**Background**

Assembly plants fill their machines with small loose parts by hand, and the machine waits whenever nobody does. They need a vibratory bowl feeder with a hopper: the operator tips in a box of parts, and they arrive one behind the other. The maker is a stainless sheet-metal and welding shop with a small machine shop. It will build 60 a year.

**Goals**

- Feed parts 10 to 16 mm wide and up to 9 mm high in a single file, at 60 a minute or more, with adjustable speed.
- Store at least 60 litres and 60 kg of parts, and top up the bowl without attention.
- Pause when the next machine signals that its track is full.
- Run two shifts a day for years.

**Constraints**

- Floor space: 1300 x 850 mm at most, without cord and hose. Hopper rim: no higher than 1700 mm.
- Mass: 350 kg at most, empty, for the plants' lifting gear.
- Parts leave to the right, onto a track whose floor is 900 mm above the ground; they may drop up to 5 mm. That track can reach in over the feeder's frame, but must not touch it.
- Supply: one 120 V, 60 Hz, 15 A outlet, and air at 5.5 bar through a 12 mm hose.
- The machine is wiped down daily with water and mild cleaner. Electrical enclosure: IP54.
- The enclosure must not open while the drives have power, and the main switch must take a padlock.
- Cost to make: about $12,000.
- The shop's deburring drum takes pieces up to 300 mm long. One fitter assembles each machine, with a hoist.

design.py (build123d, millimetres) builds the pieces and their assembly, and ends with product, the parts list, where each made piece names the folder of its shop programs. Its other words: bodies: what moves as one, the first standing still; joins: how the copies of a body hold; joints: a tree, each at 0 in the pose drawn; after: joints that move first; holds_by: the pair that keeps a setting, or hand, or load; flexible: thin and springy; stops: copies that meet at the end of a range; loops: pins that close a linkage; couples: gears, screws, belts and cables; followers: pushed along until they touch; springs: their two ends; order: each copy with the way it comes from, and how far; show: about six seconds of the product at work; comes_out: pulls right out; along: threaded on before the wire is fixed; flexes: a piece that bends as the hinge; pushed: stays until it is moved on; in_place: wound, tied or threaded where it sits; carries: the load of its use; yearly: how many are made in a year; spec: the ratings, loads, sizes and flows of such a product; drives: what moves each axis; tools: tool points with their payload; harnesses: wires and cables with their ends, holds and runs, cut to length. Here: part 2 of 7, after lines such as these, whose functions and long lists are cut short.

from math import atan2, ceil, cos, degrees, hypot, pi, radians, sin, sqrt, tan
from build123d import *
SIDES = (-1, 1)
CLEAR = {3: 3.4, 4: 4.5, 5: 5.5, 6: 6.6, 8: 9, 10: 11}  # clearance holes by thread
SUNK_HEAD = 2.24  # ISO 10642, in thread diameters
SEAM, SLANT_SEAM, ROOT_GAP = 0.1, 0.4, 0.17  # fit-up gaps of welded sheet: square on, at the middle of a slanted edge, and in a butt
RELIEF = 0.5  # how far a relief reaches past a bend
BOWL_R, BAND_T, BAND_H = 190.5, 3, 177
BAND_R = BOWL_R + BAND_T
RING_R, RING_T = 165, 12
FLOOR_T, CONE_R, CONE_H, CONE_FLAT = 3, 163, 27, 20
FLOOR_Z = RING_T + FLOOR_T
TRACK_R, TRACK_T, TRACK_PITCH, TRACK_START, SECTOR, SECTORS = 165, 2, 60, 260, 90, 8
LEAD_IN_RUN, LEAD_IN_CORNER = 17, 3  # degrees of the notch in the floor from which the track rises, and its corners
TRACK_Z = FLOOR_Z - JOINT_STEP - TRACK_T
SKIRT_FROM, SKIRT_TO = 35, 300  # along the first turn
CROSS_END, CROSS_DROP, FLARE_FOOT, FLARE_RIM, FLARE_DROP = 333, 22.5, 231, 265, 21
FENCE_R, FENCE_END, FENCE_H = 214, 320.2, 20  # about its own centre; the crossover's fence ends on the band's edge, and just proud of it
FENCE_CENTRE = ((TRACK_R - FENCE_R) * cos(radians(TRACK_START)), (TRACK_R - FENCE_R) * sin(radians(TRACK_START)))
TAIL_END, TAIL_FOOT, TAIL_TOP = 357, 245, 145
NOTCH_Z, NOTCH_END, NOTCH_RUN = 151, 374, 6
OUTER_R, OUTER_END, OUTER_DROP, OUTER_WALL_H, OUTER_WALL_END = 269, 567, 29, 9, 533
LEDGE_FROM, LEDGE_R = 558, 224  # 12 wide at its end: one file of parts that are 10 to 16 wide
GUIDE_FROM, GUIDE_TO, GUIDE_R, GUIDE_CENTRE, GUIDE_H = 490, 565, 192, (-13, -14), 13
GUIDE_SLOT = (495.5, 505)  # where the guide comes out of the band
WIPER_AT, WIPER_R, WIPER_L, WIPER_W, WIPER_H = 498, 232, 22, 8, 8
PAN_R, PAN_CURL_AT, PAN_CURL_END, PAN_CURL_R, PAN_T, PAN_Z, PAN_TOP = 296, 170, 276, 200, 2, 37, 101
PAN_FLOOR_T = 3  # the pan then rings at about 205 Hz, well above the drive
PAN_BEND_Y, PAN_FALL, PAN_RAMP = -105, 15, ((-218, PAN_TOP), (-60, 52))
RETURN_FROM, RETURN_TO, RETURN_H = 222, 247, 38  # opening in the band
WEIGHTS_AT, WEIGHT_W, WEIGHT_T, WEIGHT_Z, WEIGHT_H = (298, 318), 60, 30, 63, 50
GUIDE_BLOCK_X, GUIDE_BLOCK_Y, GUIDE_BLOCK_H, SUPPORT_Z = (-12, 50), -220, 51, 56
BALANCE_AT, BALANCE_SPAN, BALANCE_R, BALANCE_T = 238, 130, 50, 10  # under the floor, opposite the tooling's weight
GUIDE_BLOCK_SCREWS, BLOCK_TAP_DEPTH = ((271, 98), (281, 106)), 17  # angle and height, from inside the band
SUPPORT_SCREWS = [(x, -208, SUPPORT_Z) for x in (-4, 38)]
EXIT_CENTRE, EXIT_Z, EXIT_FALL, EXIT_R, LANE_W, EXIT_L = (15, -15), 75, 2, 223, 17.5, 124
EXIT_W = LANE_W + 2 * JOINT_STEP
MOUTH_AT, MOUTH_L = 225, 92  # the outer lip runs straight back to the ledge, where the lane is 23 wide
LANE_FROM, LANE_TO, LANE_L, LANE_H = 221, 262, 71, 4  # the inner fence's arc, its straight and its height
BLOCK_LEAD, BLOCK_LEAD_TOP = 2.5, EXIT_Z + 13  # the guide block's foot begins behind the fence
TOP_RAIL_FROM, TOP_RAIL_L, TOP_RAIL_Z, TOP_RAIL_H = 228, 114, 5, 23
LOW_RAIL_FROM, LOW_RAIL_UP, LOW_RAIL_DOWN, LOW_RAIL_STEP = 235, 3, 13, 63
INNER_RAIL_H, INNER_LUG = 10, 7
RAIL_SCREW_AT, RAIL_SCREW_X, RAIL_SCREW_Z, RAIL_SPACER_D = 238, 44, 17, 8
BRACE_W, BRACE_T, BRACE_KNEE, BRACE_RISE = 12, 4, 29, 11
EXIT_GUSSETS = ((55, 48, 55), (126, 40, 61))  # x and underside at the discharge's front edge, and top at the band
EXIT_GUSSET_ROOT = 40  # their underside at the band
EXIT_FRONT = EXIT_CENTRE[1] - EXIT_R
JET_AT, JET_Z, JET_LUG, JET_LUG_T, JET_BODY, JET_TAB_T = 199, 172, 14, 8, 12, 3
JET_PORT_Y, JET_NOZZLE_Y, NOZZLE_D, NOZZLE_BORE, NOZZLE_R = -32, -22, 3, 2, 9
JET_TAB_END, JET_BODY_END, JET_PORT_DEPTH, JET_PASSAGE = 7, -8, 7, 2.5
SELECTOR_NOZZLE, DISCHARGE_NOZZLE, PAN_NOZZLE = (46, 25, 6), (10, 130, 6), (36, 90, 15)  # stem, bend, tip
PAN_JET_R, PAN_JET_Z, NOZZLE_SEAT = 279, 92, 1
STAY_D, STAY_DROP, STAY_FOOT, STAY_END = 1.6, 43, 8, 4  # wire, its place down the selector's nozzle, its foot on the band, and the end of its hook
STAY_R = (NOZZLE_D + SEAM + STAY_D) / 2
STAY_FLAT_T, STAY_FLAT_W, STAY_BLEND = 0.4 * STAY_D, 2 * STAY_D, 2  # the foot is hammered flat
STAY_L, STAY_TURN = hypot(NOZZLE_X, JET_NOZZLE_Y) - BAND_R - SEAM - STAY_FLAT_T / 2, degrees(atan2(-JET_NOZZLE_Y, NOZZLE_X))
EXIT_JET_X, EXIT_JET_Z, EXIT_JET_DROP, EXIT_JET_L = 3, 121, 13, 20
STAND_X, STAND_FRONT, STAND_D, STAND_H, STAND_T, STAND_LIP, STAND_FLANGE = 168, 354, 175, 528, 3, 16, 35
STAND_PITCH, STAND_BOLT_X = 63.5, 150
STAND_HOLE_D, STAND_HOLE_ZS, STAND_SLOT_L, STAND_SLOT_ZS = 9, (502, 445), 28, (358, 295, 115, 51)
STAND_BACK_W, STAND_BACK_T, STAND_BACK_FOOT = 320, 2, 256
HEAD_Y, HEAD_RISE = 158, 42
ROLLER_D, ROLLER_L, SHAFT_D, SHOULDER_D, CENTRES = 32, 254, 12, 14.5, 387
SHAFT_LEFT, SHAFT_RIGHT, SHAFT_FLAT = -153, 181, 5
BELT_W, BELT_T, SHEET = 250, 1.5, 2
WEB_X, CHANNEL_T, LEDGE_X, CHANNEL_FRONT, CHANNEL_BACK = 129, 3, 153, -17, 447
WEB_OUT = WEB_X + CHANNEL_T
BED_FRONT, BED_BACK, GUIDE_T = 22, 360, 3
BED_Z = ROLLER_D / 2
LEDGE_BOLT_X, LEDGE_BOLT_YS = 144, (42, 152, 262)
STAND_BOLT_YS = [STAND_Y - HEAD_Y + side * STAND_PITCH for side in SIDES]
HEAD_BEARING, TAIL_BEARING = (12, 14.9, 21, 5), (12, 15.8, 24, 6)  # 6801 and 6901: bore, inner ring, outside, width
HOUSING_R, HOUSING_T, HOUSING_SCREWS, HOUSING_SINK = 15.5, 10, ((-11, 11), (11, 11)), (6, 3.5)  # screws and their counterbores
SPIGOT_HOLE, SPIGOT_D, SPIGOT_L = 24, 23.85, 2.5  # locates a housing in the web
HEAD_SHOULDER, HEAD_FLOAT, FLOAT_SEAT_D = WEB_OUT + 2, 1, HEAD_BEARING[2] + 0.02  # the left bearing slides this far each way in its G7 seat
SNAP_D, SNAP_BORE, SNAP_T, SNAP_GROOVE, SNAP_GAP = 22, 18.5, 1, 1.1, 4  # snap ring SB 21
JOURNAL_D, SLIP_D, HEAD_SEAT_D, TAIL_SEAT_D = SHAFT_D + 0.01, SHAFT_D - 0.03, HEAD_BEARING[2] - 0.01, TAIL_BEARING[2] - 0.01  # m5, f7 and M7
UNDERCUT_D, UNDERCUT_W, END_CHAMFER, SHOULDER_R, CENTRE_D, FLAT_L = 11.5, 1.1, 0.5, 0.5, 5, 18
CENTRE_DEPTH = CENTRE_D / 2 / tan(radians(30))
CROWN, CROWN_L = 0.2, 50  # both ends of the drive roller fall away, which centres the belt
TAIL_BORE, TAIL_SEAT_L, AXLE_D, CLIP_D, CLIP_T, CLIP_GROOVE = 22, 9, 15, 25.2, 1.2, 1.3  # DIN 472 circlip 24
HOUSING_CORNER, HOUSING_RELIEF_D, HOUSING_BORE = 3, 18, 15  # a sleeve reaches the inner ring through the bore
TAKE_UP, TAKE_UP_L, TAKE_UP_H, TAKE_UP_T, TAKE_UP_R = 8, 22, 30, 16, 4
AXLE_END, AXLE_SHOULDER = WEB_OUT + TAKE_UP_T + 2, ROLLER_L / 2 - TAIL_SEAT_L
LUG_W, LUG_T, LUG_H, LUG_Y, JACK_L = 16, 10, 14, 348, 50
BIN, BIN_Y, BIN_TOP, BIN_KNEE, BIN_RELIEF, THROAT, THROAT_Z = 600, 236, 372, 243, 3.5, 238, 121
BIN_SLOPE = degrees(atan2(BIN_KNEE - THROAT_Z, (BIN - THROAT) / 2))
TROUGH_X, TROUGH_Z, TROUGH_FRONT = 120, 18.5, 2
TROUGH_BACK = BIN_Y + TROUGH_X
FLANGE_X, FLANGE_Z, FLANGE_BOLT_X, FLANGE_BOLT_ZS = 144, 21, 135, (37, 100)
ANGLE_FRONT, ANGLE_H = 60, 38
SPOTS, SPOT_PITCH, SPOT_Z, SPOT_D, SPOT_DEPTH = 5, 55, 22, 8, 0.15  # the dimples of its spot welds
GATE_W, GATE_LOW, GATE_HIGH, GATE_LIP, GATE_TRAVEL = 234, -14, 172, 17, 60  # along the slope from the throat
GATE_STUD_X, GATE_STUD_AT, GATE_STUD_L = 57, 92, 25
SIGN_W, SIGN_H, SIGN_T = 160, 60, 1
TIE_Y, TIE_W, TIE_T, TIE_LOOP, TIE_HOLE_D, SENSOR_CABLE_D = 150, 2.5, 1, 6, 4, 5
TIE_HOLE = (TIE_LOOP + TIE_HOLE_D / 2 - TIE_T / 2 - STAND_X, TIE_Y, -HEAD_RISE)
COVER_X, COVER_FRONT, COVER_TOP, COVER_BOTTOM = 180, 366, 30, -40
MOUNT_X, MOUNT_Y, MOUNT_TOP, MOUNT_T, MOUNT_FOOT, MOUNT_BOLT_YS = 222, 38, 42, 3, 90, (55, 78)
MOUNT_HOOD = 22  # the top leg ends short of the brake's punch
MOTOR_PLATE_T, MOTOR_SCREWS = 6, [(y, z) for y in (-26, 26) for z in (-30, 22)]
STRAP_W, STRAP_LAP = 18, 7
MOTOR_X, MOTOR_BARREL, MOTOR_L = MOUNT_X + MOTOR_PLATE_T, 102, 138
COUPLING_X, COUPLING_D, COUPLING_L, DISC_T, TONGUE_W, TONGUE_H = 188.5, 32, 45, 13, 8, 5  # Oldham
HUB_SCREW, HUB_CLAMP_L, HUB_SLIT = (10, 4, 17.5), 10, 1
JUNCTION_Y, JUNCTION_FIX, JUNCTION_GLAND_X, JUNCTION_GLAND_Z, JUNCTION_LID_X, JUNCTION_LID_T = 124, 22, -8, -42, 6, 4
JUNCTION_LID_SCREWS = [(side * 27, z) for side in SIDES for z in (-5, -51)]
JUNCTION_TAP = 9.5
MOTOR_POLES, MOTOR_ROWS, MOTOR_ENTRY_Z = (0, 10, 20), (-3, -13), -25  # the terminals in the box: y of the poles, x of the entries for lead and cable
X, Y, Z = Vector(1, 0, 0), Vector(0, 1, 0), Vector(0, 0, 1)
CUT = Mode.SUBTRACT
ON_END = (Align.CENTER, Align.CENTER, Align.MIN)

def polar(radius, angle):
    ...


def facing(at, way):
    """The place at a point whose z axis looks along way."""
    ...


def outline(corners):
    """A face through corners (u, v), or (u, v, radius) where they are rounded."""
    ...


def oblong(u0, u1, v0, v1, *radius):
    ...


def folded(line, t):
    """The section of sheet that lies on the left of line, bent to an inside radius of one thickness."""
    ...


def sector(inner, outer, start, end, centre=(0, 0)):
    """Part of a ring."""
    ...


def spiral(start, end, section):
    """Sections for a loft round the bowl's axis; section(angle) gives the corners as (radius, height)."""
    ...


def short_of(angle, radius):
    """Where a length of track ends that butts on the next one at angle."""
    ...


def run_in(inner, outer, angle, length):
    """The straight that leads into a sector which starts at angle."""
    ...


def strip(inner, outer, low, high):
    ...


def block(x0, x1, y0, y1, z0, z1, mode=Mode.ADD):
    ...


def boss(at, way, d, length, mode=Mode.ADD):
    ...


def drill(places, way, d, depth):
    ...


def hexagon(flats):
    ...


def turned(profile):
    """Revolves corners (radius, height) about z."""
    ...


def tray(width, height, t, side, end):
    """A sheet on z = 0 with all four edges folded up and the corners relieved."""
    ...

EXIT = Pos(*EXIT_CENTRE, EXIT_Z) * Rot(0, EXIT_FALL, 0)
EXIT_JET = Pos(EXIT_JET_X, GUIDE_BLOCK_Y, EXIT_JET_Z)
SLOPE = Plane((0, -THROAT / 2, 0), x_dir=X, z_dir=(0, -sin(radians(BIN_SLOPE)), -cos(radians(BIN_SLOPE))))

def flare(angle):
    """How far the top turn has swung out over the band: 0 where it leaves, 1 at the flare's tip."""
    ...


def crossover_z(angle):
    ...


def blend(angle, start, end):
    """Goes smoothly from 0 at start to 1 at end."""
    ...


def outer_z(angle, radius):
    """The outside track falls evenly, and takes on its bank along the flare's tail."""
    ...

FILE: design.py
def outer_edge(angle):
    """The outside track widens behind the flare, runs round the back and narrows to the selector ledge."""
    entry = FLARE_FOOT + BAND_T + 2
    return entry + (OUTER_R - entry) * blend(angle, CROSS_END, TAIL_END) + (LEDGE_R - OUTER_R) * blend(angle, OUTER_WALL_END, LEDGE_FROM)


def fence_face(angle):
    """How far the crossover's fence stands from the bowl's axis."""
    along, across = polar(FENCE_R - TRACK_R, angle - TRACK_START)
    return sqrt(FENCE_R ** 2 - across ** 2) - along


def clear_of_band(place=Pos(), gap=SEAM):
    """Trims a piece that stands at place to the outside of the band."""
    with Locations(place.inverse()):
        Cylinder(BAND_R + gap, BAND_H, align=ON_END, mode=CUT)


def square_edges(middle, t):
    """Recuts a slanted flange square to the sheet; middle is its mid-plane, with y running away from the bend."""
    beyond = middle * oblong(-PAN_R, PAN_R, 2 * t, PAN_R)
    face = section(section_by=middle, mode=Mode.PRIVATE) & beyond
    extrude(beyond, t, both=True, mode=CUT)
    extrude(face, t / 2, both=True)


def in_band(angle, z):
    """The place of a screw on the inside of the band; its shank points outward."""
    return facing((*polar(BOWL_R, angle), z), (*polar(-1, angle), 0))


def make_band():
    inner, outer, above = BOWL_R - 2, BAND_R + 2, BAND_H + 5
    with BuildPart() as part:
        with BuildSketch():
            Circle(BAND_R)
            Circle(BOWL_R, mode=CUT)
        extrude(amount=BAND_H)
        loft(spiral(TRACK_START, CROSS_END, lambda a: strip(inner, outer, crossover_z(a) - TRACK_T - SEAM, above)), mode=CUT)
        extrude(Plane.XY.offset(NOTCH_Z) * sector(inner, outer, CROSS_END - 1, NOTCH_END), above, mode=CUT)
        loft(spiral(NOTCH_END, NOTCH_END + NOTCH_RUN, lambda a: strip(inner, outer, NOTCH_Z + (BAND_H + 1 - NOTCH_Z) * (a - NOTCH_END) / NOTCH_RUN, above)), mode=CUT)
        extrude(Plane.XY.offset(FLOOR_Z) * sector(inner, outer, RETURN_FROM, RETURN_TO), RETURN_H, mode=CUT)
        loft(spiral(*GUIDE_SLOT, lambda a: strip(inner, outer, outer_z(a, BOWL_R) - SEAM, outer_z(a, outer) + GUIDE_H + SEAM)), mode=CUT)
        with Locations(*[in_band(*at) for at in GUIDE_BLOCK_SCREWS]):
            CounterSinkHole(CLEAR[4] / 2, SUNK_HEAD * 4 / 2, BAND_T + 1, 90)
    return part.part


def make_mounting_ring():
    with BuildPart() as part:
        with BuildSketch():
            Circle(BOWL_R - SEAM)
            Circle(RING_R, mode=CUT)
        extrude(amount=RING_T)
    return part.part


def lead_in_notch():
    """The plan of the notch in the floor's rim, about the track's start."""
    with BuildSketch() as face:
        add(sector(TRACK_R - ROOT_GAP, BAND_R + 2 * LEAD_IN_CORNER, short_of(0, TRACK_R), LEAD_IN_RUN))
        fillet(face.vertices().sort_by_distance((0, 0, 0))[:2], LEAD_IN_CORNER + ROOT_GAP)
    return face.sketch


def make_bowl_floor():
    with BuildPart() as part:
        revolve(Plane.XZ * folded([(0, CONE_H), (CONE_FLAT, CONE_H), (CONE_R, 0), (BOWL_R - SEAM, 0)], FLOOR_T), Axis.Z)
        extrude(Rot(0, 0, TRACK_START) * lead_in_notch(), 2 * FLOOR_T, both=True, mode=CUT)
    return part.part


def track_section(angle):
    rise = TRACK_PITCH * angle / 360
    return strip(TRACK_R, BOWL_R - SEAM, rise, rise + TRACK_T)


def make_track_sector():
    with BuildPart() as part:
        loft(spiral(0, short_of(SECTOR, TRACK_R), track_section))
    return part.part


def make_track_lead_in():
    """The first sector; it begins under the floor's face, so that parts run onto it without a step."""
    with BuildPart() as part:
        loft(spiral(0, short_of(SECTOR, TRACK_R), track_section))
        fillet(part.edges().sort_by_distance((TRACK_R, 0, TRACK_T / 2))[0], LEAD_IN_CORNER)
    return part.part


def make_skirt():
    """Closes the wedge between the floor and the first turn."""
    with BuildPart() as part:
        loft(spiral(SKIRT_FROM, SKIRT_TO, lambda a: strip(TRACK_R, TRACK_R + TRACK_T, 0, TRACK_Z + TRACK_PITCH * a / 360 - FLOOR_Z - SEAM)))
    return part.part


def crossover_section(a):
    return strip(fence_face(a) + SEAM, BOWL_R - SEAM + (FLARE_FOOT - BOWL_R) * flare(a), crossover_z(a) - TRACK_T, crossover_z(a))


def make_crossover():
    with BuildPart() as part:
        loft(spiral(TRACK_START, short_of(CROSS_END, BAND_R), crossover_section))
    return part.part


def make_crossover_fence():
    """Rises out of the crossover's inner edge, and leads the parts out over the band."""
    def height(a):
        return strip(TRACK_R - 2 * TRACK_T, FLARE_FOOT, crossover_z(a) - TRACK_T, crossover_z(a) + FENCE_H * (a - TRACK_START) / (CROSS_END - TRACK_START))
    with BuildPart() as part:
        extrude(sector(FENCE_R - TRACK_T, FENCE_R, TRACK_START, FENCE_END, FENCE_CENTRE), BAND_H)
        loft(spiral(TRACK_START - 1, CROSS_END + 1, height), mode=Mode.INTERSECT)
    return part.part


def leaning_wall(foot, low, rim, high):
    """The section of a wall of the band's thickness whose inner face runs from (foot, low) to (rim, high)."""
    across = BAND_T * hypot(rim - foot, high - low) / (high - low)
    return [(foot, low), (foot + across, low), (rim + across, high), (rim, high)]


def flare_section(a):
    return leaning_wall(BOWL_R + (FLARE_FOOT - BOWL_R) * flare(a), crossover_z(a) - TRACK_T, BOWL_R + (FLARE_RIM - BOWL_R) * flare(a), BAND_H - FLARE_DROP * flare(a))


def make_flare():
    with BuildPart() as part:
        loft(spiral(TRACK_START, short_of(CROSS_END, FLARE_FOOT), flare_section))
    return part.part


def flare_tail_section(a):
    share = (a - CROSS_END) / (TAIL_END - CROSS_END)
    foot = FLARE_FOOT + (TAIL_FOOT - FLARE_FOOT) * share
    return leaning_wall(foot, outer_z(a, foot + BAND_T + 1) + SEAM, FLARE_RIM, (BAND_H - FLARE_DROP) * (1 - share) + TAIL_TOP * share)


def make_flare_tail():
    with BuildPart() as part:
        loft(spiral(CROSS_END, TAIL_END, flare_tail_section))
    return part.part


def outer_track_section(a):
    return [(r, outer_z(a, r) + z) for r, z in strip(BAND_R + SEAM, outer_edge(a), -TRACK_T, 0)]


def make_outer_track():
    with BuildPart() as part:
        loft(spiral(CROSS_END, OUTER_END, outer_track_section))
    return part.part


def make_outer_track_wall():
    with BuildPart() as part:
        loft(spiral(TAIL_END, OUTER_WALL_END, lambda a: strip(OUTER_R - TRACK_T, OUTER_R, outer_z(a, OUTER_R) + SEAM, outer_z(a, OUTER_R) + OUTER_WALL_H)))
    return part.part


def make_selector_guide():
    """Comes out of a slot in the band, and crowds the parts outward until only one file stays on the ledge."""
    with BuildPart() as part:
        extrude(sector(GUIDE_R, GUIDE_R + TRACK_T, GUIDE_FROM, GUIDE_TO, GUIDE_CENTRE), BAND_H)
        loft(spiral(GUIDE_FROM, OUTER_END + 2, lambda a: [(r, outer_z(a, r) + z) for r, z in strip(TRACK_R, OUTER_R, SEAM, GUIDE_H)]), mode=Mode.INTERSECT)
    return part.part


def make_wiper():
    with BuildPart() as part:
        with BuildSketch():
            SlotOverall(WIPER_L, WIPER_W)
        extrude(amount=WIPER_H)
    return part.part


def pan_plan(inset):
    """The pan's outline: concentric round the back, then curling in to meet the band at the front."""
    with BuildSketch() as face:
        with BuildLine():
            back = CenterArc((0, 0), PAN_R - inset, TAIL_END - 360, PAN_CURL_AT - TAIL_END + 360)
            curl = CenterArc(polar(PAN_R - PAN_CURL_R, PAN_CURL_AT), PAN_CURL_R - inset, PAN_CURL_AT, PAN_CURL_END - PAN_CURL_AT + 5)
            Polyline(curl @ 1, (0, 0), back @ 0)
        make_face()
    return face.sketch


PAN_LINE = [(-PAN_R, PAN_Z - (PAN_R + PAN_BEND_Y) * tan(radians(PAN_FALL))), (PAN_BEND_Y, PAN_Z), (PAN_R + 1, PAN_Z)]


def make_pan_floor():
    with BuildPart() as part:
        extrude(Plane.YZ * folded(PAN_LINE, PAN_FLOOR_T), PAN_R, both=True)
        extrude(pan_plan(PAN_T + SLANT_SEAM), PAN_TOP, mode=Mode.INTERSECT)
        clear_of_band(gap=SLANT_SEAM)
        square_edges(Plane(Pos(0, PAN_BEND_Y, PAN_Z) * Rot(PAN_FALL, 0, 180)).offset(PAN_FLOOR_T / 2), PAN_FLOOR_T)
    return part.part


def make_pan_wall():
    (start, high), (end, low) = PAN_RAMP
    with BuildPart() as part:
        extrude(sector(PAN_R - PAN_T, PAN_R, TAIL_END - 360, PAN_CURL_AT), PAN_TOP)
        extrude(sector(PAN_CURL_R - PAN_T, PAN_CURL_R, PAN_CURL_AT, PAN_CURL_END, polar(PAN_R - PAN_CURL_R, PAN_CURL_AT)), PAN_TOP)
        extrude(Plane.YZ * outline([*PAN_LINE, (PAN_R + 1, -10), (-PAN_R, -10)]), PAN_R + 1, both=True, mode=CUT)
        extrude(Plane.XZ * outline([(start, high), (end, low), (end, high)]), PAN_R, mode=CUT)
    return part.part


def make_pan_end():
    with BuildPart() as part:
        block(BAND_R + SEAM, PAN_R - PAN_T - SEAM, 0, PAN_T, PAN_Z + PAN_FLOOR_T, PAN_TOP)
        drill([(PAN_JET_R + JET_NOZZLE_Y, 0, PAN_JET_Z - NOZZLE_SEAT - PAN_NOZZLE[0] - NOZZLE_R)], Y, NOZZLE_D + 1, PAN_T)
    return part.part


def make_balance_weight():
    with BuildPart() as part:
        extrude(sector(BALANCE_R, RING_R - SEAM, -BALANCE_SPAN / 2, BALANCE_SPAN / 2), BALANCE_T)
    return part.part


def make_counterweight():
    with BuildPart() as part:
        block(TRACK_R, BAND_R + WEIGHT_T, -WEIGHT_W / 2, WEIGHT_W / 2, 0, WEIGHT_H)
        clear_of_band()
    return part.part


def make_discharge_floor():
    inner, step = TRACK_T + EXIT_W - EXIT_R, GUIDE_BLOCK_X[1] - EXIT_CENTRE[0]
    with BuildPart() as part:
        extrude(run_in(TRACK_R, EXIT_R, MOUTH_AT, MOUTH_L), -TRACK_T)
        extrude(sector(TRACK_R, EXIT_R, MOUTH_AT, 270), -TRACK_T)
        extrude(outline([(0, -EXIT_R), (EXIT_L, -EXIT_R), (EXIT_L, inner), (step, inner, 2), (step, 0), (0, 0)]), -TRACK_T)
        clear_of_band(EXIT)
        with Locations(EXIT.inverse() * Rot(0, 0, OUTER_END)):
            block(0, PAN_R, -PAN_R, SEAM, 0, BAND_H, CUT)
        drill([(x - EXIT_CENTRE[0], y - EXIT_CENTRE[1], 0) for x, y, z in SUPPORT_SCREWS], -Z, CLEAR[4], TRACK_T)
    return part.part


def make_mouth_rail():
    """A lip that gathers the file as it leaves the ledge; it butts on the low rail."""
    with BuildPart() as part:
        with BuildSketch(Plane.XY.offset(-TRACK_T)):
            add(run_in(EXIT_R, EXIT_R + TRACK_T, MOUTH_AT, MOUTH_L))
            add(sector(EXIT_R, EXIT_R + TRACK_T, MOUTH_AT, short_of(LOW_RAIL_FROM, EXIT_R)))
        extrude(amount=TRACK_T + LOW_RAIL_UP)
    return part.part


def make_lane_fence():  # keeps the lane one part wide from the selector guide to the guide block
    face = EXIT_R - LANE_W
    with BuildPart() as part:
        with BuildSketch():
            add(run_in(face - TRACK_T, face, LANE_FROM, LANE_L))
            add(sector(face - TRACK_T, face, LANE_FROM, LANE_TO))
        extrude(amount=LANE_H)
    return part.part


def make_low_rail():
    with BuildPart() as part:
        extrude(Plane.XY.offset(-TRACK_T) * sector(EXIT_R, EXIT_R + TRACK_T, LOW_RAIL_FROM, 270), TRACK_T + LOW_RAIL_UP)
        side = [(0, LOW_RAIL_UP), (0, -TRACK_T), (LOW_RAIL_STEP, -TRACK_T, 1), (LOW_RAIL_STEP, -LOW_RAIL_DOWN, 1), (EXIT_L, -LOW_RAIL_DOWN, 1), (EXIT_L, LOW_RAIL_UP, 1)]
        extrude(Plane.XZ.offset(EXIT_R) * outline(side), TRACK_T)
    return part.part


def make_inner_rail():
    """Goes on from the guide block; its lug carries the top rail."""
    start, lug_end, lug_top = GUIDE_BLOCK_X[1] - EXIT_CENTRE[0] + 1, RAIL_SCREW_X + INNER_LUG, RAIL_SCREW_Z + INNER_LUG
    with BuildPart() as part:
        extrude(Plane.XZ * outline([(start, 0), (EXIT_L, 0), (EXIT_L, INNER_RAIL_H, 1), (lug_end, INNER_RAIL_H, 2), (lug_end, lug_top, 2), (start, lug_top, 2)]), -TRACK_T)
        drill([(RAIL_SCREW_X, 0, RAIL_SCREW_Z)], Y, CLEAR[4], TRACK_T)
    return part.part

def make_top_rail():
    with BuildPart() as part:
        extrude(Plane.XY.offset(TOP_RAIL_Z) * sector(EXIT_R, EXIT_R + TRACK_T, TOP_RAIL_FROM, 270), TOP_RAIL_H)
        block(0, TOP_RAIL_L, -EXIT_R - TRACK_T, -EXIT_R, TOP_RAIL_Z, TOP_RAIL_Z + TOP_RAIL_H)
        corners = part.edges().group_by(SortBy.LENGTH)[0].sort_by(Axis.X)
        fillet(corners[:2] + corners[-2:], TRACK_T)
        drill([(0, 0, RAIL_SCREW_Z)], (*polar(1, RAIL_SCREW_AT), 0), CLEAR[4], PAN_R)
        drill([(RAIL_SCREW_X, 0, RAIL_SCREW_Z)], -Y, CLEAR[4], PAN_R)
    return part.part


BRACE = EXIT * Rot(0, 0, RAIL_SCREW_AT) * Pos(EXIT_R - SEAM, 0, 0)


def make_rail_brace():
    """Reaches over the discharge from the band and carries the top rail."""
    with BuildPart() as part:
        extrude(Plane.XZ * folded([(0, RAIL_SCREW_Z - 6), (0, BRACE_KNEE), (-45, BRACE_KNEE + 45 * tan(radians(BRACE_RISE)))], BRACE_T), BRACE_W / 2, both=True)
        clear_of_band(BRACE, SLANT_SEAM)
        square_edges(Plane(Pos(0, 0, BRACE_KNEE) * Rot(0, BRACE_RISE, 90)).offset(-BRACE_T / 2), BRACE_T)
        drill([(0, 0, RAIL_SCREW_Z)], -X, 4, BRACE_T)
    return part.part


RAIL_SPACER = EXIT * facing((RAIL_SCREW_X, -EXIT_R, RAIL_SCREW_Z), Y)


def make_spacer(d, bore, length):
    with BuildPart() as part:
        Cylinder(d / 2, length, align=ON_END)
        Hole(bore / 2)
    return part.part


def make_rail_spacer():
    return make_spacer(RAIL_SPACER_D, CLEAR[4], EXIT_W)


def exit_z(x):
    return EXIT_Z - (x - EXIT_CENTRE[0]) * tan(radians(EXIT_FALL))


def band_y(x):
    """The front of the band, with the gap of a seam."""
    return -sqrt((BAND_R + SEAM) ** 2 - x ** 2)


def exit_gusset(x, low, high, root, tip=EXIT_FRONT):
    """The outline of a plate from the band out under the discharge floor."""
    top = exit_z(x + BRACE_T) - TRACK_T
    return outline([(root, EXIT_GUSSET_ROOT), (root, high), (tip + EXIT_W - 1, high, 1), (tip + EXIT_W - 1, top), (tip, top), (tip, low, 2)])


def make_short_exit_gusset():  # stands square to the band, so that its whole root lies on it
    x, low, high = EXIT_GUSSETS[0]
    with BuildPart() as part:
        extrude(exit_gusset(x, low, high, -BAND_R, -hypot(x, EXIT_FRONT)), BRACE_T)
    return part.part


def make_long_exit_gusset():
    """It meets the band at a slant, so its root is bevelled."""
    x, low, high = EXIT_GUSSETS[1]
    root = band_y(x + BRACE_T)
    with BuildPart() as part:
        extrude(exit_gusset(x, low, high, root), BRACE_T)
        extrude(Plane.XZ * outline([(band_y(x), 0), (root, 0), (root, BRACE_T)]), -BAND_H, mode=CUT)
    return part.part


SUPPORT_TAPS = [(x, y, exit_z(x) - SEAM) for x, y, z in SUPPORT_SCREWS]
BLOCK_TAPER = (EXIT_CENTRE[0], GUIDE_BLOCK_Y), (GUIDE_BLOCK_X[0], GUIDE_BLOCK_Y + BLOCK_LEAD)


def block_on_band(front_view):
    """Hollowed to lie on the band."""
    extrude(Plane.XZ * outline(front_view), -GUIDE_BLOCK_Y)
    Cylinder(BAND_R, BAND_H, align=ON_END, mode=CUT)


def make_guide_block():
    """The inner wall of the discharge; it carries the second jet."""
    with BuildPart() as part:
        block_on_band([(x, exit_z(x)) for x in GUIDE_BLOCK_X] + [(x, exit_z(x) + GUIDE_BLOCK_H) for x in GUIDE_BLOCK_X[::-1]])
        extrude(outline([(GUIDE_BLOCK_X[0], GUIDE_BLOCK_Y), *BLOCK_TAPER]), BLOCK_LEAD_TOP, mode=CUT)
        for angle, z in GUIDE_BLOCK_SCREWS:
            drill([(*polar(BOWL_R, angle), z)], (*polar(1, angle), 0), 4, BAND_T + BLOCK_TAP_DEPTH)
        drill(SUPPORT_TAPS, Z, 4, BLOCK_TAP_DEPTH)
        drill([EXIT_JET.position], Y, 5, BLOCK_TAP_DEPTH)
    return part.part


def make_discharge_support():
    """Two screws from below clamp the discharge floor between it and the guide block."""
    with BuildPart() as part:
        block_on_band([(x, SUPPORT_Z) for x in GUIDE_BLOCK_X] + [(x, exit_z(x) - TRACK_T) for x in GUIDE_BLOCK_X[::-1]])
        drill(SUPPORT_SCREWS, Z, CLEAR[4], EXIT_Z - SUPPORT_Z)
    return part.part


def make_jet_lug():
    with BuildPart() as part:
        Box(JET_LUG_T, JET_LUG, JET_LUG, align=(Align.MAX, Align.CENTER, Align.CENTER))
        drill([(0, 0, 0)], -X, 5, JET_LUG_T)
    return part.part


def make_selector_jet_holder():
    """Carries the selector's nozzle; a second one carries the nozzle that sweeps the closed end of the pan."""
    half = JET_BODY / 2
    with BuildPart() as part:
        block(0, JET_BODY, JET_PORT_Y, JET_BODY_END, -half, half)
        block(0, JET_TAB_T, JET_BODY_END, JET_TAB_END, -half, half)
        drill([(0, 0, 0)], X, CLEAR[5], JET_TAB_T)
        drill([(half, JET_PORT_Y, 0)], Y, 5, JET_PORT_DEPTH)
        drill([(half, JET_PORT_Y, 0)], Y, JET_PASSAGE, JET_NOZZLE_Y - JET_PORT_Y)
        drill([(half, JET_NOZZLE_Y, -half)], Z, NOZZLE_D + SEAM, half + JET_PASSAGE)
        with Locations((half, JET_NOZZLE_Y, JET_PASSAGE)):
            Cone((NOZZLE_D + SEAM) / 2, 0, 0.3 * NOZZLE_D, align=ON_END, mode=CUT)
    return part.part


def make_discharge_jet_holder():
    half, end = JET_BODY / 2, EXIT_JET_L / 2
    with BuildPart() as part:
        block(-end, end, -JET_BODY, 0, -EXIT_JET_DROP - half, half - EXIT_JET_DROP)
        block(-end, end, -JET_TAB_T, 0, half - EXIT_JET_DROP, half)
        drill([(0, 0, 0)], -Y, CLEAR[5], JET_TAB_T)
        drill([(end, -half, -EXIT_JET_DROP)], -X, 5, JET_PORT_DEPTH)
        drill([(end, -half, -EXIT_JET_DROP)], -X, NOZZLE_D + SEAM, EXIT_JET_L)
    return part.part


def nozzle(stem, bend, tip):
    """A fine tube along z, bent toward +x."""
    with BuildPart() as part:
        with BuildLine(Plane.XZ):
            Line((0, 0), (0, stem))
            knee = CenterArc((NOZZLE_R, stem), NOZZLE_R, 180, -bend)
            PolarLine(knee @ 1, tip, 90 - bend)
        with BuildSketch():
            Circle(NOZZLE_D / 2)
            Circle(NOZZLE_BORE / 2, mode=CUT)
        sweep()
    return part.part


def make_selector_nozzle():
    return nozzle(*SELECTOR_NOZZLE)


def make_discharge_nozzle():
    return nozzle(*DISCHARGE_NOZZLE)


def make_pan_nozzle():
    return nozzle(*PAN_NOZZLE)


def make_nozzle_stay():
    """A wire from the band, with a hook round the nozzle at the origin."""
    neck = Plane((-STAY_L, STAY_R, -STAY_R), x_dir=X)
    with BuildPart() as part:
        with BuildLine():
            knee = TangentArc(neck.origin, (STAY_R - STAY_L, STAY_R, 0), tangent=Z)
            Line(knee @ 1, (0, STAY_R))
            CenterArc((0, 0), STAY_R, 90, -180)
            Line((0, -STAY_R), (-STAY_END, -STAY_R))
        with BuildSketch(neck) as round_wire:
            Circle(STAY_D / 2)
        sweep()
        with BuildSketch(neck.offset(-STAY_BLEND)) as flat:
            Rectangle(STAY_FLAT_T, STAY_FLAT_W)
        extrude(amount=-STAY_FOOT)
        loft([flat.sketch, round_wire.sketch])
    return part.part


def make_jet_elbow():
    """Push-in elbow: the M5 stud points to -z, the socket for the 6 tube to +x."""
    with BuildPart() as part:
        boss((0, 0, 0), -Z, 5, 4)
        extrude(hexagon(9), 3)
        boss((0, 0, 3), Z, 9, 8)
        boss((-5.5, 0, 11), X, 11, 22)
        boss((16.5, 0, 11), X, 11.6, 2)
        drill([(0, 0, -4)], Z, 2.5, 15)
        drill([(-2, 0, 11)], X, 6, 21)
    return part.part


# ---------------------------------------------------------------- stand

def make_stand_side():
    """Lies on its outer face; y is up."""
    middle = STAND_H / 2
    with BuildPart() as part:
        tray(STAND_D, STAND_H, STAND_T, STAND_LIP, STAND_FLANGE)
        with BuildSketch():
            with Locations(*[(side * STAND_PITCH, z - middle) for side in SIDES for z in STAND_HOLE_ZS]):
                Circle(STAND_HOLE_D / 2)
            with Locations(*[(k * STAND_PITCH, z - middle) for k in (-1, 0, 1) for z in STAND_SLOT_ZS]):
                SlotOverall(STAND_SLOT_L, STAND_HOLE_D, rotation=90)
        extrude(amount=STAND_T, mode=CUT)
        drill([(side * STAND_PITCH, middle, STAND_X - STAND_BOLT_X) for side in SIDES], -Y, CLEAR[6], STAND_T)
        drill([(side * STAND_PITCH, -middle, STAND_X - STAND_BOLT_X) for side in SIDES], Y, CLEAR[8], STAND_T)
    return part.part


def make_stand_back():
    with BuildPart() as part:
        block(-STAND_BACK_W / 2, STAND_BACK_W / 2, -STAND_BACK_T, 0, 8, STAND_H - 8)
        extrude(Plane.YZ * folded([(-STAND_FLANGE, 0), (0, 0), (0, 10)], STAND_BACK_T), STAND_BACK_FOOT / 2, both=True)
    return part.part


# ---------------------------------------------------------------- conveyor

def channel():
    """The right-hand side frame, with both flanges outward."""
    top, bottom, bend = BED_Z - SHEET, -HEAD_RISE, 2 * CHANNEL_T
    foot_end = STAND_FRONT + STAND_D - HEAD_Y
    web = [(CHANNEL_FRONT, bottom + bend), (foot_end, bottom + bend), (foot_end, bottom + bend + 2), (CHANNEL_BACK, bottom + bend + 2, 2), (CHANNEL_BACK, BED_Z, 2),
           (BED_BACK + 3, BED_Z), (BED_BACK + 3, top - bend - 2), (BED_BACK, top - bend - 2), (BED_BACK, top - bend), (BED_FRONT, top - bend),
           (BED_FRONT, top - bend - 2), (BED_FRONT - 3, top - bend - 2), (BED_FRONT - 3, BED_Z), (CHANNEL_FRONT, BED_Z, 2)]
    with BuildPart() as part:
        extrude(Plane.YZ.offset(WEB_X) * outline(web), CHANNEL_T)
        extrude(Plane.XZ.offset(-BED_BACK) * folded([(LEDGE_X, top), (WEB_X, top), (WEB_X, 0)], CHANNEL_T), BED_BACK - BED_FRONT)
        extrude(Plane.XZ.offset(-foot_end) * folded([(WEB_X, -20), (WEB_X, bottom), (STAND_X, bottom)], CHANNEL_T), foot_end - CHANNEL_FRONT)
        extrude(Plane.XY.offset(bottom) * outline([(STAND_BOLT_X, CHANNEL_FRONT), (STAND_X, CHANNEL_FRONT), (STAND_X, BED_FRONT)]), CHANNEL_T, mode=CUT)
        drill([(LEDGE_BOLT_X, y, top) for y in LEDGE_BOLT_YS], -Z, CLEAR[6], CHANNEL_T)
        drill([(STAND_BOLT_X, y, bottom) for y in STAND_BOLT_YS], Z, CLEAR[6], CHANNEL_T)
        drill([(WEB_X, 0, 0)], X, SPIGOT_HOLE, CHANNEL_T)
        drill([(WEB_X, y, z) for y, z in HOUSING_SCREWS], X, 3, CHANNEL_T)
        with BuildSketch(Plane.YZ.offset(WEB_X)):
            with Locations((CENTRES, 0)):
                SlotCenterToCenter(TAKE_UP, SHAFT_D + 0.2)
        extrude(amount=CHANNEL_T, mode=CUT)
    return part.part


def make_right_channel():
    plain = channel()
    with BuildPart() as part:
        add(plain)
        drill([(STAND_BOLT_X, y, -HEAD_RISE) for y in MOUNT_BOLT_YS], Z, CLEAR[6], CHANNEL_T)
        drill([(STAND_BOLT_X + 8, JUNCTION_Y + side * JUNCTION_FIX, -HEAD_RISE) for side in SIDES], Z, CLEAR[4], CHANNEL_T)
    return part.part


def make_left_channel():
    plain = channel()
    with BuildPart() as part:
        mirror(plain, Plane.YZ)
        drill([TIE_HOLE], Z, TIE_HOLE_D, CHANNEL_T)
    return part.part


def make_lug():
    """Tapped M6: for a take-up screw, or for the tail cover."""
    with BuildPart() as part:
        Box(LUG_W, LUG_T, LUG_H)
        drill([(0, -LUG_T / 2, 0)], Y, 6, LUG_T)
    return part.part


def make_slider_bed():
    with BuildPart() as part:
        extrude(oblong(-LEDGE_X, LEDGE_X, BED_FRONT, BED_BACK, 2), SHEET)
        drill([(side * LEDGE_BOLT_X, y, 0) for side in SIDES for y in LEDGE_BOLT_YS], Z, CLEAR[6], SHEET)
    return part.part


def make_side_guide():
    """Guides the belt's edge and lifts the trough clear of it; x is taken from the line of its bolts."""
    inner, outer = BELT_W / 2 + 1.5 - LEDGE_BOLT_X, LEDGE_X - LEDGE_BOLT_X
    with BuildPart() as part:
        extrude(outline([(inner + 2, -8, 1), (-4, -8, 1), (outer, BED_FRONT), (outer, BED_BACK, 2), (inner, BED_BACK, 2), (inner, BED_FRONT)]), GUIDE_T / 2, both=True)
        drill([(0, y, -GUIDE_T / 2) for y in LEDGE_BOLT_YS], Z, CLEAR[6], GUIDE_T)
    return part.part


def shaft_end(shoulder, bearing, end):
    """Corners (radius, height) from a shoulder outward: undercut, bearing journal, and a slip fit to the end."""
    seat, journal, slip = shoulder + bearing[3], JOURNAL_D / 2, SLIP_D / 2
    return [(UNDERCUT_D / 2, shoulder), (UNDERCUT_D / 2, shoulder + UNDERCUT_W), (journal, shoulder + UNDERCUT_W), (journal, seat), (slip, seat),
            (slip, end - END_CHAMFER), (slip - END_CHAMFER, end), (0, end)]


def roller_half(end):
    r, half, shoulder = ROLLER_D / 2, ROLLER_L / 2, SHOULDER_D / 2
    return [(r, half - CROWN_L), (r - CROWN, half - END_CHAMFER), (r - CROWN - END_CHAMFER, half), (shoulder, half, SHOULDER_R), (shoulder, HEAD_SHOULDER), *shaft_end(HEAD_SHOULDER, HEAD_BEARING, end)]


def both_ends(upper, lower):
    return [(r, -z, *radius) for r, z, *radius in lower[::-1]] + upper


def centre_holes(low, high):
    with Locations(facing((0, 0, low), Z), facing((0, 0, high), -Z)):
        Cone(CENTRE_D / 2, 0, CENTRE_DEPTH, align=ON_END, mode=CUT)


def make_drive_roller():
    """Turned about z; +z is the driven end."""
    with BuildPart() as part:
        turned(both_ends(roller_half(SHAFT_RIGHT), roller_half(-SHAFT_LEFT)))
        centre_holes(SHAFT_LEFT, SHAFT_RIGHT)
        block(-SHAFT_D, SHAFT_D, SHAFT_FLAT, SHAFT_D, SHAFT_RIGHT - FLAT_L, SHAFT_RIGHT, CUT)
    return part.part


def make_tail_roller():
    """A tube; at each end a bearing lies between the bottom of its seat and a circlip."""
    r, half, seat, clip = ROLLER_D / 2, ROLLER_L / 2, TAIL_SEAT_D / 2, AXLE_SHOULDER + TAIL_BEARING[3]
    end = [(r, half - END_CHAMFER), (r - END_CHAMFER, half), (seat + END_CHAMFER, half), (seat, half - END_CHAMFER), (seat, clip + CLIP_GROOVE), (CLIP_D / 2, clip + CLIP_GROOVE),
           (CLIP_D / 2, clip), (seat, clip), (seat, AXLE_SHOULDER), (TAIL_BORE / 2, AXLE_SHOULDER)]
    with BuildPart() as part:
        turned(both_ends(end, end))
    return part.part


def make_tail_axle():
    end = [(AXLE_D / 2, AXLE_SHOULDER), *shaft_end(AXLE_SHOULDER, TAIL_BEARING, AXLE_END)]
    with BuildPart() as part:
        turned(both_ends(end, end))
        centre_holes(-AXLE_END, AXLE_END)
    return part.part


def make_circlip():
    with BuildPart() as part:
        with BuildSketch():
            Circle(CLIP_D / 2)
            with Locations((0.4, 0)):
                Circle(10.4, mode=CUT)
            with Locations((10, -3.4), (10, 3.4)):
                Circle(1.9)
                Circle(0.9, mode=CUT)
            Rectangle(CLIP_D, 3, align=(Align.MIN, Align.CENTER), mode=CUT)
        extrude(amount=CLIP_T)
    return part.part


HEAD_SET = HEAD_SHOULDER - WEB_OUT
FIXED_SEAT, FLOATING_SEAT = (HEAD_SEAT_D, HEAD_SET + HEAD_BEARING[3]), (FLOAT_SEAT_D, HEAD_SET + HEAD_BEARING[3] + HEAD_FLOAT)


def housing(seat_d, floor):
    """Lies on the channel's web at x = 0, and is screwed on from outside."""
    mouth = [(-SPIGOT_L, 0, 0)]
    extrude(Plane.YZ * outline([(-HOUSING_R, 0), (HOUSING_R, 0), (HOUSING_R, HOUSING_R, HOUSING_CORNER), (-HOUSING_R, HOUSING_R, HOUSING_CORNER)]), HOUSING_T)
    boss((0, 0, 0), X, 2 * HOUSING_R, HOUSING_T)
    boss((0, 0, 0), -X, SPIGOT_D, SPIGOT_L)
    drill(mouth, X, seat_d, SPIGOT_L + floor)
    drill(mouth, X, HOUSING_RELIEF_D, SPIGOT_L + floor + RELIEF)
    drill(mouth, X, HOUSING_BORE, SPIGOT_L + HOUSING_T)
    drill([(0, y, z) for y, z in HOUSING_SCREWS], X, CLEAR[3], HOUSING_T)
    drill([(HOUSING_T, y, z) for y, z in HOUSING_SCREWS], -X, *HOUSING_SINK)


def make_bearing_housing():
    """At the driven end: floor and snap ring hold its bearing both ways."""
    with BuildPart() as part:
        housing(*FIXED_SEAT)
        drill([(HEAD_SET, 0, 0)], -X, SNAP_D, SNAP_GROOVE)
    return part.part


def make_floating_housing():
    with BuildPart() as part:
        housing(*FLOATING_SEAT)
    return part.part


def make_snap_ring():
    with BuildPart() as part:
        Cylinder(SNAP_D / 2, SNAP_T, align=ON_END)
        Hole(SNAP_BORE / 2)
        block(0, SNAP_D, -SNAP_GAP / 2, SNAP_GAP / 2, 0, SNAP_T, CUT)
    return part.part


def make_take_up_block():
    with BuildPart() as part:
        with BuildSketch(Plane.YZ):
            RectangleRounded(TAKE_UP_L, TAKE_UP_H, TAKE_UP_R)
            Circle(SHAFT_D / 2, mode=CUT)
        extrude(amount=TAKE_UP_T / 2, both=True)
        drill([(0, 0, 0)], Z, 5, TAKE_UP_H / 2)
    return part.part


def make_belt():
    with BuildPart() as part:
        with BuildSketch(Plane.YZ):
            with Locations((CENTRES / 2, 0)):
                SlotCenterToCenter(CENTRES, ROLLER_D + 2 * BELT_T)
                SlotCenterToCenter(CENTRES, ROLLER_D, mode=CUT)
        extrude(amount=BELT_W / 2, both=True)
    return part.part


def make_tail_cover():
    """Top, sides and back from one blank; y = 0 is the inside of the back."""
    front = COVER_FRONT - CHANNEL_BACK
    with BuildPart() as part:
        extrude(Plane.XZ.offset(SHEET + RELIEF) * folded([(COVER_X, COVER_BOTTOM), (COVER_X, COVER_TOP), (-COVER_X, COVER_TOP), (-COVER_X, COVER_BOTTOM)], SHEET), -front - SHEET - RELIEF)
        extrude(Plane.YZ * folded([(SHEET, COVER_BOTTOM), (SHEET, COVER_TOP), (front, COVER_TOP)], SHEET), COVER_X - 2 * SHEET - RELIEF, both=True)
        for side in SIDES:  # below the bends, sides and back run on to close the corners
            block(side * (COVER_X - SHEET), side * COVER_X, front, -SEAM, COVER_BOTTOM, COVER_TOP - 2 * SHEET - RELIEF)
            block(0, side * (COVER_X - SHEET - SEAM), 0, SHEET, COVER_BOTTOM, COVER_TOP - 2 * SHEET - RELIEF)
        drill([(side * (WEB_OUT + LUG_W / 2), 0, 0) for side in SIDES], Y, CLEAR[6], SHEET)
    return part.part


def make_motor_mount():
    """Wraps the coupling, and is bolted under the right channel's flange."""
    low, start = -HEAD_RISE - MOUNT_T, WEB_OUT + 2
    with BuildPart() as part:
        extrude(Plane.YZ.offset(start) * folded([(MOUNT_HOOD, MOUNT_TOP), (-MOUNT_Y, MOUNT_TOP), (-MOUNT_Y, low), (MOUNT_FOOT, low)], MOUNT_T), MOUNT_X - start)
        block(start, FLANGE_X + 2, 8 - MOUNT_Y, MOUNT_Y, 0, MOUNT_TOP, CUT)
        extrude(Plane.XY.offset(low) * outline([(STAND_X, MOUNT_FOOT), (MOUNT_X, MOUNT_Y), (MOUNT_X, MOUNT_FOOT)]), MOUNT_T, mode=CUT)
        extrude(Plane.XZ.offset(MOUNT_Y - MOUNT_T) * oblong(start - 8, start + 26, 6, 14, 3.9), MOUNT_T, mode=CUT)
        drill([(STAND_BOLT_X, y, low) for y in MOUNT_BOLT_YS], Z, CLEAR[6], MOUNT_T)
    return part.part


def make_motor_plate():
    with BuildPart() as part:
        extrude(Plane.YZ * oblong(-MOUNT_Y, MOUNT_Y, -HEAD_RISE - MOUNT_T, MOUNT_TOP, 2), MOTOR_PLATE_T)
        drill([(0, 0, 0)], X, 20.5, MOTOR_PLATE_T)
        drill([(0, y, z) for y, z in MOTOR_SCREWS], X, CLEAR[5], MOTOR_PLATE_T)
    return part.part


def make_motor_strap():  # ties the motor plate back to the first ledge bolt, so that leaning on the motor doesn't bend the mount
    y, half, front = LEDGE_BOLT_YS[0], STRAP_W / 2, MOUNT_Y - STRAP_LAP
    with BuildPart() as part:
        extrude(outline([(LEDGE_BOLT_X - half, front, 2), (MOUNT_X, front), (MOUNT_X, MOUNT_Y), (LEDGE_X, y + half), (LEDGE_BOLT_X - half, y + half, 2)]), SHEET)
        drill([(LEDGE_BOLT_X, y, 0)], Z, CLEAR[6], SHEET)
    return part.part


def make_gearmotor():
    """Parallel-shaft DC gearmotor: mounting face at x = 0, the motor 15 above the output."""
    axis = Vector(0, 0, 15)
    with BuildPart() as part:
        extrude(Plane.YZ * oblong(-38, 38, -41, 33, 6), 16)
        boss(axis, X, 66, 24)
        boss(axis, X, 61, MOTOR_BARREL)
        boss(axis, X, 54, MOTOR_L)
        for angle in (-54, -36, -18, 0, 18, 36, 54):
            with Locations(Pos(axis) * Rot(angle, 0, 0)):
                block(MOTOR_BARREL, MOTOR_L - 2, -1.5, 1.5, -31.5, 31.5)
        block(MOTOR_BARREL, MOTOR_L - 2, -30, 30, 3, 27)
        for side in SIDES:  # brush holders, each with a slotted cap
            with Locations(facing(axis + (MOTOR_BARREL + 16, 0, 0), side * Y)):
                boss((0, 0, 0), Z, 21, 33)
                boss((0, 0, 33), Z, 15, 1)
                block(-5, 5, -0.8, 0.8, 32, 34, CUT)
        boss((0, 0, 0), -X, 20, 3)
        drill([(-3, 0, 0)], X, SHAFT_D + 0.1, 18)
        drill([(0, y, z) for y, z in MOTOR_SCREWS], X, 5, 12)
    return part.part


def make_gearmotor_shaft():
    with BuildPart() as part:
        boss((15, 0, 0), -X, SLIP_D, 47)
        block(-32, -10, SHAFT_FLAT, SHAFT_D, -SHAFT_D, SHAFT_D, CUT)
    return part.part


def make_coupling_hub():  # about the coupling's middle; it is clamped on a shaft and its flat
    r, inner, outer = COUPLING_D / 2, DISC_T / 2, COUPLING_L / 2
    with BuildPart() as part:
        with Locations(Rot(0, 0, 45)):
            block(-r, r, -TONGUE_W / 2, TONGUE_W / 2, inner - TONGUE_H, inner)
        boss((0, 0, 0), Z, COUPLING_D, inner, Mode.INTERSECT)
        boss((0, 0, inner), Z, COUPLING_D, outer - inner)
        with BuildSketch():
            Circle(SHAFT_D / 2)
            add(oblong(-r, r, (SHAFT_D - SLIP_D) / 2 + SHAFT_FLAT, r), mode=CUT)
        extrude(amount=outer, mode=CUT)
        block(0, r, -HUB_SLIT / 2, HUB_SLIT / 2, outer - HUB_CLAMP_L, outer, CUT)
        block(0, r, -r, r, outer - HUB_CLAMP_L - HUB_SLIT, outer - HUB_CLAMP_L, CUT)
        drill([HUB_SCREW], Y, 7.5, r)
        drill([HUB_SCREW], -Y, CLEAR[4], HUB_SCREW[1])
        drill([HUB_SCREW], -Y, 4, COUPLING_D)
    return part.part


def make_coupling_disc():  # slides on the crossed tongues of the hubs, and so takes up the motor's offset
    r = COUPLING_D / 2
    with BuildPart() as part:
        Cylinder(r, DISC_T)
        for side in SIDES:
            with Locations(Rot(0, 0, 45 * side)):
                block(-r, r, -TONGUE_W / 2, TONGUE_W / 2, side * (DISC_T / 2 - TONGUE_H - RELIEF), side * DISC_T / 2, CUT)
    return part.part


def make_junction_box():
    """Hangs under z = 0, open toward +x, with a gland in front and below."""
    with BuildPart() as part:
        extrude(Plane.YZ.offset(JUNCTION_LID_X) * oblong(-32, 32, -56, 0, 5), -32)
        extrude(Plane.YZ.offset(JUNCTION_LID_X) * oblong(-29.5, 29.5, -53.5, -JUNCTION_TAP - 1, 3), -29.5, mode=CUT)
        for y, z in JUNCTION_LID_SCREWS:
            boss((JUNCTION_LID_X, y, z), -X, 8, 30)
        drill([(JUNCTION_LID_X, y, z) for y, z in JUNCTION_LID_SCREWS], -X, 3, 9)
        for at, way, d, length, bore in (((JUNCTION_GLAND_X, -32, JUNCTION_GLAND_Z), -Y, 16, 12, 6), ((JUNCTION_GLAND_X, 0, -56), -Z, 18, 18, 7)):
            boss(at, way, d, length)
            drill([Vector(at) - 3 * way], way, bore, length + 3)
        drill([(0, side * JUNCTION_FIX, 0) for side in SIDES], -Z, 4, JUNCTION_TAP)
    return part.part


def make_junction_terminals():  # three poles, each with one spring clamp for the motor's lead and one for the cable
    with BuildPart() as part:
        block(min(MOTOR_ROWS) - 5, max(MOTOR_ROWS) + 5, min(MOTOR_POLES) - 5, max(MOTOR_POLES) + 5, MOTOR_ENTRY_Z, -JUNCTION_TAP - 1)
        drill([(x, y, MOTOR_ENTRY_Z) for x in MOTOR_ROWS for y in MOTOR_POLES], Z, 3.5, 10)
    return part.part


def make_junction_lid():
    with BuildPart() as part:
        extrude(Plane.YZ * oblong(-31, 31, -55, -1, 4), JUNCTION_LID_T)
        drill([(0, y, z) for y, z in JUNCTION_LID_SCREWS], X, CLEAR[3], JUNCTION_LID_T)
    return part.part


# ---------------------------------------------------------------- bin, trough, gate and chute

def make_bin_side():
    """Rim and slope of one side, about the middle of the throat; the four meet corner to corner and are welded."""
    knee, top, gap = BIN_KNEE - THROAT_Z, BIN_TOP - THROAT_Z, 0.3
    low = THROAT / 2 - SHEET * sin(radians(BIN_SLOPE)) - gap
    run = BIN / 2 / cos(radians(BIN_SLOPE))
    with BuildPart() as part:
        extrude(Plane.YZ * folded([(-BIN / 2, top), (-BIN / 2, knee), (-THROAT / 2, 0)], SHEET), BIN / 2 - SHEET - SEAM, both=True)
        for side in SIDES:
            extrude(SLOPE * outline([(side * low, 0), (side * (low + BIN / 2), run), (side * (low + BIN / 2), 0)]), 3 * SHEET, both=True, mode=CUT)
            block(side * (BIN / 2 - BIN_RELIEF), side * BIN / 2, -BIN / 2, 0, 0, knee + BIN_RELIEF, CUT)
    return part.part


def make_bin_front():
    plain = make_bin_side()
    with BuildPart() as part:
        add(plain)
        with Locations(SLOPE):
            drill([(side * GATE_STUD_X, GATE_STUD_AT, 0) for side in SIDES], -Z, 6 + SEAM, SHEET)  # the studs are plug welded from inside
    return part.part

def make_box_sign():
    with BuildPart() as part:
        extrude(oblong(-SIGN_W / 2, SIGN_W / 2, -SIGN_H / 2, SIGN_H / 2, 4), SIGN_T)
    return part.part


def make_gate():
    with BuildPart() as part:
        extrude(Plane.YZ * folded([(GATE_LOW, 0), (GATE_HIGH, 0), (GATE_HIGH, GATE_LIP)], SHEET), GATE_W / 2, both=True)
        with BuildSketch():
            with Locations(*[(side * GATE_STUD_X, GATE_STUD_AT + GATE_TRAVEL / 2) for side in SIDES]):
                SlotOverall(GATE_TRAVEL + 6, 6.3, rotation=90)
        extrude(amount=SHEET, mode=CUT)
    return part.part


def make_right_trough_wall():
    inside = TROUGH_X - SHEET
    with BuildPart() as part:
        extrude(Plane.XY.offset(FLANGE_Z) * folded([(inside, TROUGH_BACK), (inside, TROUGH_FRONT), (FLANGE_X, TROUGH_FRONT)], SHEET), THROAT_Z - FLANGE_Z)
        block(inside, TROUGH_X, TROUGH_FRONT + 3 * SHEET, TROUGH_BACK, TROUGH_Z, FLANGE_Z)
        drill([(FLANGE_BOLT_X, TROUGH_FRONT, z) for z in FLANGE_BOLT_ZS], Y, CLEAR[6], SHEET)
    return part.part


def make_left_trough_wall():
    right = make_right_trough_wall()
    with BuildPart() as part:
        mirror(right, Plane.YZ)
    return part.part


def make_trough_back():
    with BuildPart() as part:
        block(SHEET - TROUGH_X, TROUGH_X - SHEET, -SHEET, 0, TROUGH_Z, THROAT_Z)
    return part.part


ANGLE_MID = sum(LEDGE_BOLT_YS[1:]) / 2


def plain_angle():
    with BuildPart() as part:
        extrude(Plane.XZ * folded([(0, ANGLE_H), (0, 0), (LEDGE_X - TROUGH_X, 0)], SHEET), ANGLE_MID - ANGLE_FRONT, both=True)
        drill([(LEDGE_BOLT_X - TROUGH_X, y - ANGLE_MID, 0) for y in LEDGE_BOLT_YS[1:]], Z, CLEAR[6], SHEET)
    return part.part


def make_trough_angle():
    """Spot welded to the wall at x = 0."""
    plain = plain_angle()
    with BuildPart() as part:
        add(plain)
        drill([(SHEET, (k - (SPOTS - 1) / 2) * SPOT_PITCH, SPOT_Z) for k in range(SPOTS)], -X, SPOT_D, SPOT_DEPTH)
    return part.part
